**Background**

Network operators join rack switches into stacks that run as one switch. They need a copper cable, about 1 m long, to link the stack ports on the rear panels of two neighbouring switches. About 100,000 cables a year are planned.

**Goals**

- Carry 12 lanes each way at 10 Gb/s, at 100 ohms within 10%.
- Leave at least 0.8 m of free cable between the plugs.
- Plug and unplug by hand, with the switches running. The fastenings stay on the plug, and a bent one can be changed without opening it.
- Refuse an upside-down plug before any contact or thread meets.
- Let the switch read the cable's length and serial number over two wires at 3.3 V, in the middle connector.

**Constraints**

- The port has three openings for noses of 8.0 x 16.6 mm, at 10.8 mm pitch. Each holds an upright edge connector for a 1.0 mm card, with 16 contacts a face at 0.8 mm. Its mouth lies 20 mm behind the panel's face, and the card's edge belongs 26.6 mm behind it. Upper contacts transmit, lower ones receive.
- Keyways reach 9.6 mm from the port's centre line. One, 5.3 mm wide, is above the middle opening. Two, 2.3 mm wide and 9 mm deep, are below, 8.3 mm either side of centre.
- Two M3 nuts sit in the panel, upper right and lower left seen from the aisle, 34 mm apart across and 13 mm in height.
- Each plug stays within 52 x 23 mm across, and the cable turns away within 180 mm of the panel.
- A 44.5 N pull on any cable leaving a plug must not load the electrical joints.
- Fastenings survive 0.5 N m.
- Mass is at most 600 g.
- Air is at 0 to 60 °C. Emissions meet EN 55032 class A.

---

The port settles a good deal: three noses, three upright cards and two M3 screws on a diagonal. What is left to me is how 24 pairs leave the plug, how the plug closes round them, and how it screens and holds them.

**Three bundles instead of one**

Twelve lanes each way is 24 shielded pairs, eight to a nose. Eight 30 AWG pairs with braid and jacket make a bundle 6.6 mm across, which I allow to bend to ten diameters, 66 mm. All 24 pairs in one jacket would need three times the area: 6.6 x √3 = 11.4 mm, with a 114 mm bend. The plug stands 52.4 mm behind the panel and its boot 12.5 mm more, so the thick cable would reach 64.9 + 114 + 5.7 = 185 mm. That misses the 180 mm limit. Three bundles in a row, turned sideways with the inner one at 66 mm, reach 64.9 + 66 + 21.6 + 3.3 = 156 mm.

Each bundle runs straight to its own card. The ports transmit on their upper contacts and receive on their lower ones, so the lanes must cross somewhere. Crossing pairs at the solder joints would need two wirings. I give each bundle half a turn between the plugs instead, and both ends stay alike.

**Refusing the upside-down plug**

The three noses and the diagonal nuts look the same after half a turn, so only keys can tell. The short key on the middle nose reaches 1.6 mm past the stop face. By the time it met the panel, the cards would be in their connectors and the screws, which reach 3.9 mm past that face, could be in their nuts. Two ribs under the outer noses therefore reach 8 mm. An inverted plug stops with the screw tips 8 - 3.9 = 4.1 mm short of the panel and the card edges 18.6 mm deep, 1.4 mm short of the connector mouths.

**Shells that split around the screws**

A one-piece sleeve with a rear cap would have the wired cards threaded in blind and could not grip the ferrules. Two half shells let everything be laid in place. Moulded plastic would need plating to screen, and it would sit under the thumbscrew. At 0.5 N m the screw pulls 0.5 / (0.2 x 0.003) = 833 N onto 11.6 mm² of seat, which is 72 MPa and too much for a plastic to hold for years. Aluminium would be lighter, but the mass limit leaves room for zinc, which fills the 1.1 mm nose walls easily. At 200,000 of each shell a year, hot-chamber die casting suits. The castings are then drilled, tumbled, and plated with copper and nickel.

Both shells share one basic form, turned half a turn about the plug's length. The side seam lies 2.3 mm below the middle on one side and 2.3 mm above it on the other. The front shell screw's pilot hole, 5.6 mm deep, runs up under the thumbscrew bore, whose underside is 4.9 mm above the middle. From a seam at mid-height it would break into the bore. From the lowered seam it ends 1.6 mm below.

Two posts on the lower shell place the upper one. The front post, 3.4 mm, fits a 3.5 mm round socket. The rear one stands in a slot 4 mm long, so the distance between posts may vary by 0.3 mm either way. The seam's slopes keep 0.3 mm of room, so the shells seat on the flats. Four M2 x 12 thread-forming screws close each plug, two from above and two from below.

**Thumbscrews that stay on**

Each thumbscrew lies wholly within one shell, so a collar cannot be trapped at the seam. A bought crescent ring, 3.9 mm across, snaps into a groove through a 4.5 mm window in the broad face. It lets the screw float 9 mm, which draws the tip 5.1 mm behind the panel, so the plug seats before the threads start. A screw bent at its grip comes out once its ring is off.

The grip is 5.6 mm across and 32 mm long. An 8 mm grip would leave no clearance to the outer boot, whose 10 mm root is centred 9.0 mm away. The screw is cold extruded from 23MnB4 wire; thread, groove and knurl are rolled, then it is hardened to class 10.9 and nickel plated. Its 2.4 mm groove carries 833 / 4.5 = 184 MPa in tension at 0.5 N m.

**Cards, pairs and pull**

The cards are FR4 in a low-loss grade, routed with tabs that stand in slots through the nose roofs. The front tabs have 0.15 mm of play and place the card lengthwise. The lower rear tab is shifted 2 mm on an outer card and 4 mm on the middle one, which is to carry the identity memory. A turned or swapped card therefore holds the shells open.

A tin-plated zinc comb is soldered over each card's rear edge and keeps the pairs at their pitch. Low-pressure hot melt pots joints, comb and card together. The shells squeeze its four beads by 0.3 mm, so the card cannot rattle.

Pull is taken further back. A brass ferrule, cut from tube, nickel plated and crimped over the folded braid, stops against ribs in both shells. The ribs' 6.8 mm opening leaves the 8.1 mm ferrule a ring of about 15 mm² to bear on, so 44.5 N gives about 3 MPa.

The braid must also be earthed all round. Shells closing directly on three hard ferrules would seat on the largest and miss the others. A sleeve of conductive silicone on each ferrule, 1.2 mm thick, is squeezed by 0.3 mm in a bulkhead that runs from wall to wall. Ahead of the bulkhead, a 1.5 mm lip with three contact ribs laps each side seam. Moulded elastomer boots spread the bending at the rear wall.

**Order of assembly**

Boots, gaskets and ferrules slide onto the cut bundles. The braids are folded back, the ferrules crimped and the gaskets pushed onto them. Combs are reflowed to the cards, pairs soldered, the assembly tested, the memories programmed and the joints potted. Everything is laid in the lower shell, the upper one closes over the posts, and the four screws go in. Thumbscrews enter from the rear, and their rings follow through the windows. After a final test a bought film label goes round one bundle.

**Check against the brief**

- Lanes: 24 pairs, met. Impedance and 10 Gb/s: to be tested.
- Free cable: met. Bundles are cut to leave 1,000 mm between points 24 mm inside each plug, so 1,000 - 48 - 25 = 927 mm is free between the boots.
- Room: met, at 46 x 20.4 mm over the lugs and 156 mm behind the panel.
- Upside-down plug: met, with 4.1 mm to spare at the screws and 1.4 mm at the cards.
- Captive, replaceable fastenings: met, though a screw bent at its tip must be cut off in front of the shell before it will draw out.
- Hand operation: to be tested. The slim grip needs 0.3 / 0.0056 = 54 N from each of two fingers for 0.3 N m. That is a lot for fingertips, so the least torque that keeps the plug seated must be worked out first. Live plugging isn't shown: the cards are drawn without their fingers, of which the ground ones must be longer, to meet first.
- Identity: open. The middle card is set aside for it, but the memory chip and its tracks must still be added to the model.
- 44.5 N pull: to be tested. The path bypasses the joints, but I estimate that the crimp holds only about 55 N on a jacket 0.2 mm under size.
- 0.5 N m: met for the steel. If the groove takes all the twist, that adds 184 MPa of shear, and √(184² + 3 x 184²) = 368 MPa stays under the yield of 940 MPa. The zinc seat is open: it will creep at 72 MPa, since I use no washer. The clamp left at 60 °C must be worked out, and a steel washer added under the grip if it is too little.
- Mass: met on estimate, about 500 g, of which 350 g is plugs.
- 0 to 60 °C: to be tested, chiefly the hot melt.
- EN 55032: to be tested. Two slits, 0.3 x 2.6 mm, remain at the bulkhead's slopes.

Two weak spots come with the slim shape. A side push on the end of a thumbscrew yields its 3 mm shank at 940 x 2.65 / 32 = 78 N when home, and at 61 N or less when drawn back 9 mm, since the lever is then longer and the ring groove is bent too. A nose wall reaches its allowed stress at an estimated 65 N on the tip. A dropped plug can exceed either. Both stay open until the buyer says what drop a plug must survive; a shorter grip and a cap over the noses are the changes to try.

design.py (build123d, millimetres) builds the pieces and their assembly, and ends with product, the parts list, where each made piece names the folder of its shop programs. Its other words: bodies: what moves as one, the first standing still; joins: how the copies of a body hold; joints: a tree, each at 0 in the pose drawn; flexible: thin and springy; stops: copies that meet at the end of a range; cables: drawn only; order: each copy with the way it comes from, and how far; show: about six seconds of the product at work; set: formed after fitting; in_place: wound, tied or threaded where it sits; yearly: how many are made in a year; spec: the ratings, loads, sizes and flows of such a product; tools: tool points with their payload.

FILE: design.py
"""Passive switch stacking cable, 1 m: three twinax bundles between two die-cast plugs."""
from functools import cache
from math import radians, tan

from build123d import *


# Shell. Plug frame: origin in the middle of the rear face, x toward the noses, z up.
REAR_L, REAR_W, REAR_H = 31.5, 44, 20.4
BODY_L, BODY_W, BODY_H, RAMP_L = 44.8, 40.6, 19, 36.5
NECK_L, NECK_W = 51.2, 30.8
STEP_L, STEP_W, STEP_H = 52.4, 30.2, 17.8
PLUG_L, NOSE_W, NOSE_H, NOSE_PITCH = 80, 8, 16.6, 10.8  # the stack port is the switch maker's own
NOSES = (-NOSE_PITCH, 0, NOSE_PITCH)
NOSE_WALL, ROOF_L, LEAD_L, LEAD_H = 1.1, 71.5, 3.3, 1.8
REAR_SLOT, FRONT_SLOT = (54.2, 59.2), (66.2, 70)
OUTER_SHIFT, MIDDLE_SHIFT = 2, 4  # the lower rear slots lie so much further on: a card fits one way up, in its own kind of nose
KEY_L, KEY_W, KEY_Z = 54, 5, 9.4
KEY_RIB_REACH, KEY_RIB_Y, KEY_RIB_W = 8, 8.3, 2  # under the outer noses, beyond the step
SEAM, SEAM_X = 2.3, 2.2  # the seam lies below the middle on one side and above it on the other
NOTCH_X, NOTCH_Z, WINDOW_W = 13, 3.1, 4.5
LUG_X, LUG_Z, LUG_OUT = (20, 25.3), 5.7, 1
DRAFT, CORE_DRAFT, CORNER, EDGE = 1, 2, 0.5, 0.3
SHUT_OFF = 3  # the seam's jog and the inside of the noses lean so far, since the die's halves shut along them
PLAY, CLOSE = 0.3, 0.1  # the play of free fits and of locating fits, before plating
WALL, REAR_WALL, ROOM_Z, NECK_ROOM_W = 1.2, 1.8, 8.2, 28.2
RIB_T, RIB_W, RAIL_Y, RAIL_Z = 2, 32.8, 14.3, 3.2
LIP_T, LIP_H, CONTACT_PITCH, CONTACT_BITE = 0.8, 1.5, 6, 0.03  # the lap behind the side seam and its contact ribs
ROOM_Y = BODY_W / 2 - WALL
LAP_Y = ROOM_Y - 2 * SEAM * tan(radians(CORE_DRAFT))  # the inside of the shallow wall at the seam
LIP_Y = LAP_Y - CLOSE - LIP_T

# Shell screws, ISO 14581 head; each place is x, y and the height of the head
SCREWS = ((7.3, 19.3, REAR_H / 2), (42.2, 17.7, BODY_H / 2))
HEAD_D, HEAD_H, RECESS_D = 3.8, 1.2, 4
SCREW_D, SCREW_PITCH, SCREW_L, SCREW_HOLE, SCREW_MOUTH = 2, 0.4, 12, 2.4, 2.6  # ISO 273 medium at the hole's narrow end
POST_D, POST_BORE, POST_H, PILOT_D, PILOT_TIP_D, PILOT_L = 3.4, 2.2, 1, 1.9, 1.75, 5.6
SOCKET_D, SOCKET_L = POST_D + CLOSE, 4  # the rear socket is a slot of this length
BOSS_R = POST_D / 2 + 1

# Thumbscrew: ISO metric M3 x 0.5 into the switch's rear panel
THUMB_X, THUMB_Y, THUMB_Z, THUMB_L = 0.3, 17, 6.5, 56
GRIP_D, GRIP_L, DRIVE_W, DRIVE_L, CHAMFER, SHOULDER_EDGE = 5.6, 32, 0.8, 1, 0.4, 0.2
THREAD_D, THREAD_PITCH, THREAD_L = 3, 0.5, 6
SHANK_R, FLOAT, BORE_D, BORE_TAPER = 0.2, 9, 3.2, 0.3
SEAT_D = 6.4  # the grip needs a square seat in the drafted rear face
RING_D, RING_T, RING_GAP, GROOVE_D, GROOVE_W = 3.9, 0.4, 2.1, 2.4, 0.45  # crescent ring for a 3 mm shaft
RING_X = NOTCH_X + 0.2 + FLOAT - THUMB_X  # drawn back, the ring meets the window's drafted end
ENGAGE = THUMB_X + THUMB_L - STEP_L  # the thread that enters the switch when the step meets its panel

# Bundle (eight shielded 30 AWG pairs, braid and jacket), boot, ferrule and gasket
CABLE_D = 6.6
PAIR_D = 1.2  # a pair is two wires and a drain in foil, 1.6 x 0.9, and is drawn as one round core
PAIR_PACK = 0.45  # in the jacket the pairs lie at this share of their pitch on the card
BOOT_D, BOOT_TIP_D, BOOT_L = 10, 8.2, 12.5
BOOT_SLOTS, BOOT_SLOT_W, BOOT_WEB = (5, 7.6, 10.2), 0.8, 1.6
BOOT_NECK_D, FLANGE_D, FLANGE_X, FLANGE_T = 8.2, 9.6, 2, 1.6
FERRULE_X, FERRULE_L, FERRULE_D, FERRULE_BORE = 13, 10, 8.1, 6.4  # as crimped on 7.0 of jacket and braid
GASKET_L, GASKET_T, GASKET_SQUEEZE = 6, 1.2, 0.3
BULKHEAD_X = FERRULE_X + FERRULE_L / 2
# Start, diameter and length of the round seats: boot in the rear wall, bundle and ferrule in the ribs, gasket in the bulkhead
SEATS = ((-1, BOOT_NECK_D, FLANGE_X + 2), (FERRULE_X - RIB_T, CABLE_D + 2 * CLOSE, FERRULE_L + 2 * RIB_T), (FERRULE_X, FERRULE_D + PLAY, FERRULE_L + PLAY),
         (BULKHEAD_X - GASKET_L / 2 - PLAY, FERRULE_D + 2 * (GASKET_T - GASKET_SQUEEZE), GASKET_L + 2 * PLAY))

# Paddle card, 16 fingers and four pairs on each face, its pair organiser and its overmould
CARD_X, CARD_L, CARD_W, CARD_T, CARD_CORNER = 43, 36, 14, 1, 0.7
TAB_H, TAB_PLAY, TAB_CORNER, RELIEF_R, BEVEL_L, BEVEL_ANGLE = 1, 0.15, 0.3, 0.5, 0.5, 30
NOSE_ROOM_Z, SLOT_W, FUNNEL = (CARD_W + CLOSE) / 2, CARD_T + TAB_PLAY, 2.6
PAD_PITCH, SOLDER_X = 0.8, 3.8
LANES = tuple(k * PAD_PITCH for k in (-6, -3, 3, 6))
COMB_L, COMB_W, COMB_T, CHANNEL_W, SOLDER_GAP, PILOT_WEB_L, PILOT_WEB_W = 3, 12.8, 4, 1.7, 0.12, 1, 1.1
MOULD_L, MOULD_W, MOULD_T, BEAD_D, BEAD_PITCH = 7.5, 16, 5.4, 1, 4.5  # the shells squeeze its beads by 0.3

LABEL_W, LABEL_T, FLAG_SLOPE, FLAG_L, FLAG_R, FLAG_CURL = 60, 0.1, 44, 6.4, 10, 100

PLUGS = (Pos(0, 0, 16.45) * Rot(Y=5) * Rot(X=6), Pos(-225.4, 45, 11.9) * Rot(Z=156.7) * Rot(Y=2.4))
DRAWN_BACK = (1.5, 1.5, 7, FLOAT)  # how far each thumbscrew stands out
LABEL_AT = Pos(-147.5, 29, 21.3) * Rot(Z=-15) * Rot(Y=3.5)
COILS = (
    [(-66, 5.5, 17), *[(LABEL_AT * Pos(x, 0, 0)).position for x in (LABEL_W, LABEL_W / 2, 0)],
     (-203, 50, 27), (-247, 107, 27), (-222, 181, 28), (-157, 215, 28), (-88, 215, 22),
     (-22, 187, 12), (12, 123, 6), (-16, 46, 6.5), (-102, 34, 6), (-158, 42, 13)],
    [(-39.5, 4, 20.5), (-129, 33, 21), (-202, 67, 24), (-227, 132, 14), (-189, 194, 12), (-120, 221, 14),
     (-52, 212, 12.5), (3, 171, 10), (29.5, 87, 12), (1, 36, 9.5), (-85, 24, 11), (-159, 32.5, 12)],
    [(-51, 15, 20.5), (-135, 44, 16), (-211, 78, 13), (-226, 139, 5), (-184, 203, 4), (-113, 229, 3.5),
     (-44, 217, 5), (9, 169, 3.5), (26, 99, 4.5), (-23, 32, 4), (-96, 23, 4.5), (-177, 24, 13)],
)

ON_BASE, UNDER_TOP = (Align.CENTER, Align.CENTER, Align.MIN), (Align.CENTER, Align.CENTER, Align.MAX)
ALONG_X = dict(rotation=(0, 90, 0), align=ON_BASE)


def block(x0, x1, y, width, z0, z1, lean=DRAFT, corner=CORNER, edge=0):
    """A block with round corners that narrows from z0 toward z1 by the draft angle lean."""
    base = Plane(((x0 + x1) / 2, y, z0), (1, 0, 0), (0, 0, z1 - z0))
    with BuildPart(base) as part:
        Box(x1 - x0, width, abs(z1 - z0), align=ON_BASE)
        draft(part.faces().filter_by(Axis.Z, reverse=True), base, lean)
        fillet(part.edges().filter_by(Plane.XY, reverse=True), corner)
        if edge:
            fillet(part.edges().group_by(Axis.Z, reverse=z1 < z0)[-1], edge)
    return part.part


def under_seam(reach=30):
    """All that lies under a shell's seam. Each nose has one deep and one shallow wall; round the ferrules the seam is level.
    Its slopes stand clear of the other shell's, so the shells seat on the flats alone."""
    zigzag = [(k * NOSE_PITCH / 2 + side * 0.6 + PLAY / 2, side * (-1) ** k * SEAM) for k in range(-2, 3) for side in (-1, 1)]
    level = [(-RIB_W / 2 - WALL - PLAY, -SEAM), (-RIB_W / 2 - PLAY, 0), (RIB_W / 2, 0), (RIB_W / 2 + WALL, SEAM)]
    with BuildPart() as part:
        for x0, x1, steps in ((SEAM_X, NOTCH_X, zigzag), (NOTCH_X, REAR_L, level), (REAR_L, PLUG_L + reach, zigzag)):
            with BuildSketch(Plane.YZ.offset(x0)):
                Polygon((-reach, -SEAM), *steps, (reach, SEAM), (reach, -reach), (-reach, -reach), align=None)
            extrude(amount=x1 - x0, dir=(1, 0, 0))
        # Both jogs lean forward from the level seam of the rear wall
        add(block(-reach, SEAM_X, 0, 3 * reach, 0, reach, -SHUT_OFF), mode=Mode.SUBTRACT)
        add(block(-reach, SEAM_X + PLAY, 0, 2 * reach, 0, -reach, -SHUT_OFF))
    return part.part


@cache
def shell_room():
    """The hollow of a shell: it passes the screw bosses and the thumbscrew's rail, and runs out into the noses.
    A bulkhead from wall to wall shuts the stripped pairs off from the boots' end."""
    (rear_x, rear_y, _), (front_x, _, _) = SCREWS
    inside, core = NOSE_W - 2 * NOSE_WALL, dict(lean=CORE_DRAFT, corner=0.9, edge=0.4)
    bays = ((REAR_WALL, rear_x - BOSS_R, -ROOM_Y, ROOM_Y), (REAR_WALL, FERRULE_X, BOSS_R - rear_y, rear_y - BOSS_R),
            (rear_x + BOSS_R, BULKHEAD_X - RIB_T / 2, -ROOM_Y, ROOM_Y), (BULKHEAD_X + RIB_T / 2, front_x - BOSS_R, -LIP_Y, ROOM_Y))
    with BuildPart() as room:
        for x0, x1, y0, y1 in bays:
            add(block(x0, x1, (y0 + y1) / 2, y1 - y0, -SEAM, RAIL_Z, **core))
            add(block(x0, x1, (y1 - RAIL_Y) / 2, y1 + RAIL_Y, -SEAM, ROOM_Z, **core))
        add(block(RAMP_L, NECK_L - WALL, 0, NECK_ROOM_W, -SEAM, ROOM_Z, **core))
        for y in NOSES:
            add(block(BODY_L, PLUG_L + 2, y, inside, -SEAM, NOSE_ROOM_Z, **core | dict(lean=SHUT_OFF)))
            add(block(ROOF_L - 0.6, PLUG_L + 2, y, inside, -SEAM, BODY_H / 2, SHUT_OFF))
    return room.part


def window():
    """The trough over the thumbscrew, open to the broad face and shut toward the cards."""
    return block(NOTCH_X, RAMP_L, -THUMB_Y, WINDOW_W, REAR_H / 2, THUMB_Z - WINDOW_W / 2, CORE_DRAFT, 0.4, EDGE)


def rear_bore(reach=1):
    """The thumbscrew's cored bore, from the window back to the grip's seat."""
    with BuildPart(Plane((THUMB_X, -THUMB_Y, THUMB_Z), z_dir=(-1, 0, 0))) as pin:
        Cone(BORE_D / 2, (BORE_D + BORE_TAPER) / 2, NOTCH_X + 0.5 - THUMB_X, align=UNDER_TOP)
        Cylinder(SEAT_D / 2, reach, align=ON_BASE)
    return pin.part


def drilled(casting):
    """The thumbscrew's front bore is drilled in line with the cored one."""
    with BuildPart() as shell:
        add(casting)
        with Locations((RAMP_L - 1, -THUMB_Y, THUMB_Z)):
            Cylinder(BORE_D / 2, NECK_L - RAMP_L, **ALONG_X, mode=Mode.SUBTRACT)
    return shell.part


def slots(shift=0):
    """Where a card's two tabs stand in the roof of a nose."""
    return tuple(x + shift for x in REAR_SLOT), FRONT_SLOT


def half_shell(outer_shift=0, middle_shift=0):
    """What both castings share, drawn broad face up."""
    with BuildPart() as shell:
        # Rear block: each side has a lug, and a notch that is open toward the seam
        add(block(0, REAR_L, 0, REAR_W, -SEAM, REAR_H / 2, edge=EDGE))
        add(block(*LUG_X, 0, REAR_W + 2 * LUG_OUT, LUG_Z, REAR_H / 2 - EDGE))
        for side, top in ((-1, NOTCH_Z), (1, LUG_Z)):
            with Locations((NOTCH_X, side * REAR_W / 2, top)):
                Box(REAR_L, REAR_W / 2, REAR_H, align=(Align.MIN, Align.CENTER, Align.MAX), mode=Mode.SUBTRACT)
        # Body with its ramp, neck, step and noses
        add(block(NOTCH_X - WALL, BODY_L, 0, BODY_W, -SEAM, BODY_H / 2, edge=EDGE))
        ramp = Plane((RAMP_L, 0, BODY_H / 2), z_dir=((REAR_H - BODY_H) / 2, 0, RAMP_L - REAR_L + EDGE))
        add(block(NOTCH_X - WALL, RAMP_L + 3, 0, BODY_W, -SEAM, REAR_H / 2).split(ramp, Keep.BOTTOM))
        add(block(RAMP_L, NECK_L, 0, NECK_W, -SEAM, BODY_H / 2, edge=EDGE))
        add(block(BODY_L, STEP_L, 0, STEP_W, -SEAM, STEP_H / 2))
        for y in NOSES:
            add(block(BODY_L, PLUG_L, y, NOSE_W, -SEAM, NOSE_H / 2, corner=EDGE))
        # Lead-in on the middle nose and the two outer walls
        for y in NOSES:
            with BuildSketch(Plane.XZ.offset(1.5 * y)):
                with Locations((PLUG_L, NOSE_H / 2)):
                    Polygon((0, 0), (-LEAD_L, 0), (0, -LEAD_H), align=None)
            extrude(amount=NOSE_PITCH / 2, both=True, mode=Mode.SUBTRACT)
        add([shell_room(), under_seam()], mode=Mode.SUBTRACT)
        # Two ribs stop the ferrules and take the bundles' pull
        for x in (FERRULE_X, FERRULE_X + FERRULE_L):
            add(block(x - RIB_T / 2, x + RIB_T / 2, 0, RIB_W, PLAY / 2, ROOM_Z, -CORE_DRAFT))
            root = shell.edges().filter_by_position(Axis.Z, ROOM_Z - 0.01, ROOM_Z + 0.01)
            fillet(root.filter_by(Axis.Y).filter_by_position(Axis.X, x - RIB_T, x + RIB_T), EDGE)
        for x, d, length in SEATS:
            with Locations(*[(x, y, 0) for y in NOSES]):
                Cylinder(d / 2, length, **ALONG_X, mode=Mode.SUBTRACT)
        add([window(), rear_bore()], mode=Mode.SUBTRACT)
        # From the bulkhead to the front boss a lip laps the other shell's wall, and three ribs bite into it
        x0, x1, lean = BULKHEAD_X + RIB_T, SCREWS[1][0] - BOSS_R - WALL, tan(radians(CORE_DRAFT))
        add(block(x0, x1, -LIP_Y - LIP_T / 2, LIP_T, -SEAM, -SEAM - LIP_H, CORE_DRAFT, EDGE))
        with Locations(((x0 + x1) / 2, LIP_T / 2 - LAP_Y - CONTACT_BITE, -SEAM)), GridLocations(CONTACT_PITCH, 0, 3, 1):
            Cone(LIP_T / 2 - lean * LIP_H, LIP_T / 2, LIP_H, align=UNDER_TOP)
        # Pilot holes on one side, countersunk clearance holes on the other
        for x, y, top in SCREWS:
            with Locations((x, -y, -SEAM)):
                Cone(PILOT_D / 2, PILOT_TIP_D / 2, PILOT_L, align=ON_BASE, mode=Mode.SUBTRACT)
            with Locations((x, y, SEAM)):
                Cone(SCREW_HOLE / 2, SCREW_MOUTH / 2, top - SEAM, align=ON_BASE, mode=Mode.SUBTRACT)
            with Locations((x, y, top - HEAD_H + (RECESS_D - SCREW_D) / 2)):
                CounterSinkHole(SCREW_HOLE / 2, RECESS_D / 2, HEAD_H, 90)
        # Under each roof a funnel leads the card's tabs into their slots, which widen outward
        for y, shift in zip(NOSES, (outer_shift, middle_shift, outer_shift)):
            with BuildSketch(Plane.YZ.offset(REAR_SLOT[0])):
                with Locations((y, NOSE_ROOM_Z)):
                    Rectangle(SLOT_W + 2 * FUNNEL, FUNNEL, align=(Align.CENTER, Align.MAX))
                    Trapezoid(SLOT_W + 2 * FUNNEL, FUNNEL, 45, align=(Align.CENTER, Align.MAX), mode=Mode.SUBTRACT)
            extrude(amount=FRONT_SLOT[1] - REAR_SLOT[0])
            add([block(*slot, y, SLOT_W, NOSE_ROOM_Z, NOSE_H / 2, -CORE_DRAFT, CLOSE) for slot in slots(shift)], mode=Mode.SUBTRACT)
    return shell.part


def sockets():
    """For the lower shell's two posts. The round one, next to the noses, places the shells; the slot only keeps them in line."""
    rear, front = (at[:2] for at in SCREWS)
    with BuildPart() as pins:
        with BuildSketch(Plane.XY.offset(SEAM)):
            with Locations(front):
                Circle(SOCKET_D / 2)
            with Locations(rear):
                SlotOverall(SOCKET_L, SOCKET_D)
        extrude(amount=POST_H + PLAY, taper=CORE_DRAFT)
    return pins.part


def upper_casting():
    """It carries the short key on the middle nose."""
    with BuildPart() as shell:
        add(half_shell())
        add(sockets(), mode=Mode.SUBTRACT)
        add(block(NECK_L - 1, KEY_L, 0, KEY_W, ROOM_Z, KEY_Z, CORE_DRAFT, edge=EDGE))
    return shell.part


def lower_casting():
    """In the plug it is turned over about x. Its two key ribs stop an upside-down plug before cards or thumbscrews reach the switch."""
    with BuildPart() as shell:
        add(half_shell(OUTER_SHIFT, MIDDLE_SHIFT))
        # A hollow post over each pilot hole
        with Locations(*[(x, -y, -SEAM) for x, y, _ in SCREWS]):
            Cone(POST_D / 2 - POST_H * tan(radians(CORE_DRAFT)), POST_D / 2, POST_H, align=UNDER_TOP)
            Cylinder(POST_BORE / 2, POST_H, align=UNDER_TOP, mode=Mode.SUBTRACT)
        for y in (-KEY_RIB_Y, KEY_RIB_Y):
            add(block(NECK_L - 1, STEP_L + KEY_RIB_REACH, y, KEY_RIB_W, ROOM_Z, KEY_Z, CORE_DRAFT, edge=EDGE))
    return shell.part


def make_upper_shell():
    return drilled(upper_casting())


def make_lower_shell():
    return drilled(lower_casting())


def make_thumbscrew():
    """Along z from the face of the grip that bears on the shell."""
    # The grip's diamond knurl is rolled with the thread and drawn plain
    grip, shank = GRIP_D / 2, THREAD_D / 2
    with BuildPart() as screw:
        with BuildSketch(Plane.XZ) as outline:
            Polygon((0, -GRIP_L), (grip, -GRIP_L), (grip, 0), (shank, 0), (shank, THUMB_L), (0, THUMB_L), align=None)
            for corner, size in (((grip, -GRIP_L), CHAMFER), ((shank, THUMB_L), CHAMFER), ((grip, 0), SHOULDER_EDGE)):
                chamfer(outline.vertices().sort_by_distance(corner)[0], size)
            fillet(outline.vertices().sort_by_distance((shank, 0, 0))[0], SHANK_R)
            with Locations((GROOVE_D / 2, RING_X + RING_T)):
                Rectangle(shank, GROOVE_W, align=(Align.MIN, Align.MAX), mode=Mode.SUBTRACT)
        revolve(axis=Axis.Z)
        with Locations((0, 0, -GRIP_L)):
            Box(GRIP_D, DRIVE_W, DRIVE_L, align=ON_BASE, mode=Mode.SUBTRACT)
    return screw.part


def make_retaining_ring():
    """Open toward x; it is pushed onto the thumbscrew through the window."""
    with BuildPart() as ring:
        with BuildSketch():
            Circle(RING_D / 2)
            Circle(GROOVE_D / 2, mode=Mode.SUBTRACT)
            Rectangle(RING_D, RING_GAP, align=(Align.MIN, Align.CENTER), mode=Mode.SUBTRACT)
        extrude(amount=RING_T)
    return ring.part


def card_outline(shift):
    """From the rear edge along x, y up. The front tabs place the card lengthwise, and the rear notch places the organiser."""
    with BuildSketch() as outline:
        Rectangle(CARD_L, CARD_W, align=(Align.MIN, Align.CENTER))
        chamfer(outline.vertices().group_by(Axis.X)[-1], CARD_CORNER)
        SlotCenterToCenter(2 * PILOT_WEB_L, PILOT_WEB_W + CLOSE, mode=Mode.SUBTRACT)
        for side, edge_slots in ((1, slots()), (-1, slots(shift))):
            for (x0, x1), play in zip(edge_slots, (TAB_PLAY + PLAY, TAB_PLAY)):
                tab = x1 - x0 - play
                with Locations(((x0 + x1) / 2 - CARD_X, side * CARD_W / 2)):
                    Rectangle(tab, 2 * TAB_H)
                    with GridLocations(tab + 2 * RELIEF_R, 0, 2, 1):
                        Circle(RELIEF_R, mode=Mode.SUBTRACT)
        tips = outline.vertices().group_by(Axis.Y)
        chamfer(tips[0] + tips[-1], TAB_CORNER)
    return outline.sketch


def make_paddle_card(shift=OUTER_SHIFT):
    with BuildPart() as card:
        extrude(card_outline(shift), amount=CARD_T)
        nose = card.faces().sort_by(Axis.X)[-1]
        chamfer(nose.edges().filter_by(Axis.Y), BEVEL_L * tan(radians(BEVEL_ANGLE)), BEVEL_L, reference=nose)
    return card.part


def make_memory_card():
    """The middle nose's card, which carries the identity memory."""
    return make_paddle_card(MIDDLE_SHIFT)


def make_pair_organiser():
    """A comb that straddles the card's rear edge, with a channel for each pair on both faces and a web in the card's notch."""
    floor = CARD_T / 2 + SOLDER_GAP
    with BuildPart() as comb:
        with BuildSketch(Plane.YZ.offset(-COMB_L / 2)):
            RectangleRounded(COMB_W, COMB_T, EDGE)
            with Locations(*[(y, side * (floor + COMB_T / 2)) for y in LANES for side in (-1, 1)]):
                Rectangle(CHANNEL_W, COMB_T, mode=Mode.SUBTRACT)
        extrude(amount=COMB_L, taper=DRAFT)
        Box(COMB_L, COMB_W, 2 * floor, align=(Align.MIN, Align.CENTER, Align.CENTER), mode=Mode.SUBTRACT)
        Box(2 * PILOT_WEB_L, PILOT_WEB_W, 2 * floor)
    return comb.part


def wired_card(reach=COMB_L):
    """What is moulded over: the card, its organiser, the solder between them, and the ends of the pairs."""
    with BuildPart() as insert:
        add([make_paddle_card().moved(Pos(0, 0, -CARD_T / 2)), make_pair_organiser()])
        Box(COMB_L, COMB_W, CARD_T + 2 * SOLDER_GAP)
        with Locations(*[(SOLDER_X, y, 0) for y in LANES]):
            Box(SOLDER_X + reach, CHANNEL_W + 2 * CLOSE, CARD_T + 2 * (SOLDER_GAP + PAIR_D), align=(Align.MAX, Align.CENTER, Align.CENTER))
    return insert.part

def make_overmould():
    """Hot melt that pots the pairs and their joints to the card. The shells clamp it by its beads, so the card cannot rattle."""
    with BuildPart() as mould:
        add(block(-COMB_L / 2, MOULD_L - COMB_L / 2, 0, MOULD_W, 0, MOULD_T / 2, edge=EDGE))
        mirror(about=Plane.XY)
        with Locations(((MOULD_L - COMB_L) / 2, 0, 0)), GridLocations(BEAD_PITCH, MOULD_W, 2, 2):
            Cylinder(BEAD_D / 2, COMB_T)
        add(wired_card(), mode=Mode.SUBTRACT)
    return mould.part


def make_boot():
    """Along x from the plug's rear face; three rows of slots, each a quarter turn from the last."""
    hole, tip, root, neck, flange = (d / 2 for d in (CABLE_D, BOOT_TIP_D, BOOT_D, BOOT_NECK_D, FLANGE_D))
    with BuildPart() as boot:
        with BuildSketch() as outline:
            Polygon((-BOOT_L, hole), (-BOOT_L, tip), (0, root), (0, neck), (FLANGE_X, neck), (FLANGE_X, flange),
                    (FLANGE_X + FLANGE_T, flange), (FLANGE_X + FLANGE_T, hole), align=None)
            fillet([outline.vertices().sort_by_distance(at)[0] for at in ((-BOOT_L, tip, 0), (0, root, 0))], EDGE)
        revolve(axis=Axis.X)
        for row, x in enumerate(BOOT_SLOTS):
            with BuildSketch(Plane.YZ.offset(-x)):
                Circle(root)
                Rectangle(BOOT_D, BOOT_WEB, rotation=90 * row, mode=Mode.SUBTRACT)
            extrude(amount=BOOT_SLOT_W / 2, both=True, mode=Mode.SUBTRACT)
    return boot.part


def make_ferrule():
    """As crimped over the folded braid."""
    with BuildPart() as ferrule:
        Cylinder(FERRULE_D / 2, FERRULE_L, **ALONG_X)
        Cylinder(FERRULE_BORE / 2, FERRULE_L, **ALONG_X, mode=Mode.SUBTRACT)
    return ferrule.part


def make_braid_gasket():
    """A conductive sleeve on the ferrule, drawn free. The bulkhead squeezes it, which earths the braid all round."""
    with BuildPart() as gasket:
        Cylinder(FERRULE_D / 2 + GASKET_T, GASKET_L, **ALONG_X)
        Cylinder(FERRULE_D / 2, GASKET_L, **ALONG_X, mode=Mode.SUBTRACT)
    return gasket.part


def make_shell_screw():
    with BuildPart() as screw:
        Cylinder(HEAD_D / 2, HEAD_H, align=UNDER_TOP)
        chamfer(screw.edges().sort_by(Axis.Z)[0], (HEAD_D - SCREW_D) / 2)
        Cylinder(SCREW_D / 2, SCREW_L, align=UNDER_TOP)
        with BuildSketch():  # T6 recess
            Circle(0.88)
            with PolarLocations(0.95, 6):
                Circle(0.3, mode=Mode.SUBTRACT)
        extrude(amount=-0.6, mode=Mode.SUBTRACT)
    return screw.part


def make_label():
    wrap = CABLE_D / 2 + LABEL_T
    with BuildPart() as label:
        with BuildSketch(Plane.YZ):
            with BuildLine():
                flag = PolarLine(Vector(0, wrap).rotate(Axis.Z, FLAG_SLOPE), FLAG_L, 180 + FLAG_SLOPE)
                JernArc(flag @ 1, flag % 1, FLAG_R, FLAG_CURL)
                offset(amount=LABEL_T / 2)
            make_face()
            Circle(wrap + LABEL_T)
            Circle(CABLE_D / 2, mode=Mode.SUBTRACT)
        extrude(amount=LABEL_W)
    return label.part


# Where the copies stand: the upper, then the lower half of each plug, and the lines of its three noses
HALVES = [plug * Rot(X=turn) for plug in PLUGS for turn in (0, 180)]
THUMBS = [half * Pos(THUMB_X - back, -THUMB_Y, THUMB_Z) * Rot(Y=90) for half, back in zip(HALVES, DRAWN_BACK)]
LINES = [plug * Pos(0, y, 0) for plug in PLUGS for y in NOSES]
CARDS = [line * Pos(CARD_X, 0, 0) * Rot(X=90) for line in LINES]
SHELL_NAMES = ("Upper shell-1", "Lower shell-1", "Upper shell-2", "Lower shell-2")
CARD_NAMES = ("Paddle card-1", "Memory card-1", "Paddle card-2", "Paddle card-3", "Memory card-2", "Paddle card-4")

if __name__ == "__main__":
    upper, lower, thumbscrew, screw = make_upper_shell(), make_lower_shell(), make_thumbscrew(), make_shell_screw()
    card, memory, organiser = make_paddle_card(), make_memory_card(), make_pair_organiser()
    overmould, ferrule, gasket, boot, ring = make_overmould(), make_ferrule(), make_braid_gasket(), make_boot(), make_retaining_ring()
    assembly = Compound(children=[
        *[half * upper for half in HALVES[::2]],  # Upper shell
        *[half * lower for half in HALVES[1::2]],  # Lower shell
        *[half * Pos(at) * screw for half in HALVES for at in SCREWS],  # Shell screw
        *[place * thumbscrew for place in THUMBS],  # Thumbscrew
        *[place * Pos(0, 0, RING_X) * ring for place in THUMBS],  # Retaining ring
        *[CARDS[k] * Pos(0, 0, -CARD_T / 2) * card for k in (0, 2, 3, 5)],  # Paddle card
        *[CARDS[k] * Pos(0, 0, -CARD_T / 2) * memory for k in (1, 4)],  # Memory card
        *[place * organiser for place in CARDS],  # Pair organiser
        *[place * overmould for place in CARDS],  # Overmould
        *[line * Pos(FERRULE_X, 0, 0) * ferrule for line in LINES],  # Ferrule
        *[line * Pos(BULKHEAD_X - GASKET_L / 2, 0, 0) * gasket for line in LINES],  # Braid gasket
        *[line * boot for line in LINES],  # Boot
        LABEL_AT * make_label(),  # Label-1
    ])


def point(place, x, y=0, z=0):
    return tuple((place * Pos(x, y, z)).position)


def way(place, x, y=0, z=0):
    return tuple(Vector(point(place, x, y, z)) - place.position)


@cache
def route(k, steps=48):
    """Stations along bundle k, from ferrule to ferrule: z along it, x level."""
    near, far, end = LINES[k], LINES[k + 3], FERRULE_X + FERRULE_L + RIB_T / 2
    coil = Spline(point(near, -BOOT_L), *COILS[k], point(far, -BOOT_L), tangents=(way(near, -1), way(far, 1)), tangent_scalars=(1, 1))
    stations = [(point(near, end), coil % 0), *[(coil @ (n / steps), coil % (n / steps)) for n in range(steps + 1)], (point(far, end), coil % 1)]
    return [Plane(at, Vector(0, 0, 1).cross(along), along).location for at, along in stations]


def bundle(k, x=0, y=0):
    """A line in bundle k, which makes half a turn from plug to plug."""
    last = len(route(k)) - 1
    return [["frame", point(at * Rot(Z=180 * n / last), x, y), way(at, 0, 0, 1)] for n, at in enumerate(route(k))]


def pair(k, lane, face):
    """One shielded pair, from its pads on one half of the near card to the other half of the far card: transmit meets receive."""
    lift = face * ((CARD_T + PAIR_D) / 2 + SOLDER_GAP)
    near, far = ([["frame", point(card, x, -sense * lane, lift), way(card, sense)] for x in (SOLDER_X, -COMB_L)]
                 for card, sense in ((CARDS[k], -1), (CARDS[k + 3], 1)))
    return near + bundle(k, face * PAIR_D / 2, lane * PAIR_PACK) + far[::-1]


def plug_steps(p):
    """Plug p goes together in its lower shell, is screwed shut from both sides, and takes its thumbscrews last."""
    def put(names, *toward, travel=30):
        return {"put": names, "from": way(PLUGS[p], *toward), "travel": travel}

    steps = [put([f"Lower shell-{p + 1}"], 0, 0, 1)]
    for k in range(3 * p + 1, 3 * p + 4):
        steps += [{"group": f"card {k}", "steps": [{"put": [CARD_NAMES[k - 1]]}, put([f"Pair organiser-{k}"], -1),
                                                   {"put": [f"Overmould-{k}"], "in_place": "poured"}]},
                  {"group": f"ferrule {k}", "steps": [{"put": [f"Ferrule-{k}"]}, put([f"Braid gasket-{k}"], -1)]},
                  put([f"@card {k}"], 0, 0, 1), put([f"@ferrule {k}"], 0, 0, 1), put([f"Boot-{k}"], 0, 0, 1)]
    steps.append(put([f"Upper shell-{p + 1}"], 0, 0, 1))
    for k, up in ((2 * p + 1, 1), (2 * p + 2, -1)):
        steps += [put([f"Shell screw-{2 * k - 1}", f"Shell screw-{2 * k}"], 0, 0, up),
                  put([f"Thumbscrew-{k}"], -1, travel=60), put([f"Retaining ring-{k}"], 0, 0, up)]
    return steps


def thumbscrews_at(short, turns, seconds):
    """All four thumbscrews, so far short of home."""
    slides = {f"screw {k}.slide": back - short for k, back in enumerate(DRAWN_BACK, 1)}
    return {"move": slides | {f"screw {k}.turn": 360 * turns for k in range(1, 5)}, "seconds": seconds}


JACKET = "#2c2e33 plastic"
product = {
    "name": "Switch stacking cable, 1 m",
    "yearly": 100000,
    "pieces": {
        "Upper shell": {"folder": "upper_shell", "material": "zinc", "finish": "nickel"},
        "Lower shell": {"folder": "lower_shell", "material": "zinc", "finish": "nickel"},
        "Thumbscrew": {"folder": "thumbscrew", "material": "bolt steel 23MnB4", "finish": "nickel"},
        # Both cards are of a low-loss laminate
        "Paddle card": {"folder": "paddle_card", "material": "FR4"},
        "Memory card": {"folder": "memory_card", "material": "FR4"},
        "Pair organiser": {"folder": "pair_organiser", "material": "zinc", "finish": "tin"},
        # The overmould is a low-pressure polyolefin hot melt, and the gasket is filled with nickel-graphite
        "Overmould": {"folder": "overmould", "material": "TPE", "finish": "black plastic"},
        "Braid gasket": {"folder": "braid_gasket", "material": "silicone", "finish": "dark grey rubber"},
        "Ferrule": {"folder": "ferrule", "material": "brass C260", "finish": "nickel", "set": True},
        "Boot": {"folder": "boot", "material": "TPE", "finish": JACKET},
        "Shell screw": {"bought": "thread-forming countersunk screw M2 x 12, T6", "material": "steel", "finish": "nickel",
                        "threads": [{"male": True, "d": SCREW_D, "pitch": -SCREW_PITCH, "from": [0, 0, -HEAD_H], "to": [0, 0, -SCREW_L]}]},
        "Retaining ring": {"bought": "crescent retaining ring for a 3 mm shaft, groove 2.4 x 0.45", "material": "stainless spring steel 301",
                           "finish": "stainless steel", "flexible": True},
        "Label": {"bought": "self-laminating cable label, 60 wide", "material": "PET", "finish": "white plastic", "flexible": True},
    },
    "bodies": {"frame": [], **{f"thumbscrew {k}": [f"Thumbscrew-{k}", f"Retaining ring-{k}"] for k in range(1, 5)}},
    "joins": [[f"{piece}-{k}", card, how] for k, card in enumerate(CARD_NAMES, 1) for piece, how in (("Pair organiser", "solder"), ("Overmould", "overmould"))]
    + [[f"Retaining ring-{k}", f"Thumbscrew-{k}", "snap"] for k in range(1, 5)],
    # Over the last of its travel the switch's nut ties each screw's slide to its turn, and holds it there
    "joints": [{"name": f"screw {k}", "type": "turn-slide", "on": "frame", "moves": f"thumbscrew {k}", "at": point(place, 0),
                "axis": way(place, 0, 0, 1), "range": [back - FLOAT, back]} for k, (place, back) in enumerate(zip(THUMBS, DRAWN_BACK), 1)],
    # The grip stops on the shell's rear face, the ring on the end of the window
    "stops": [{"joint": f"screw {k}.slide", "at": at, "between": [f"{piece}-{k}", SHELL_NAMES[k - 1]]}
              for k, back in enumerate(DRAWN_BACK, 1) for at, piece in ((back, "Thumbscrew"), (back - FLOAT, "Retaining ring"))],
    "cables": [{"d": CABLE_D, "finish": JACKET, "through": bundle(k)} for k in range(3)]
    + [{"d": PAIR_D, "finish": "aluminium", "through": pair(k, lane, face)} for k in range(3) for lane in LANES for face in (1, -1)],
    "order": plug_steps(0) + plug_steps(1) + [{"put": ["Label-1"], "in_place": "wound"}],
    "show": [thumbscrews_at(FLOAT, 0, 1), thumbscrews_at(ENGAGE, 0, 1), thumbscrews_at(0, ENGAGE / THREAD_PITCH, 4)],
    "spec": {
        "mates": [["Thumbscrew-1", "M3"]],
        "swap": {"pull": way(PLUGS[0], -1), "grip": "Upper shell-1", "release": "screw 1", "tools": False, "undo": ["Thumbscrew-1", "Thumbscrew-2"]},
        "volts": 3.3, "watts": 0.01,
        "grams": 500,  # 350 of plugs and 150 of bundles
        "loads": [{"on": "Ferrule-2", "newtons": 44.5, "way": way(PLUGS[0], -1)}, {"joint": "screw 1.turn", "newton_metres": 0.5}],
    },
}
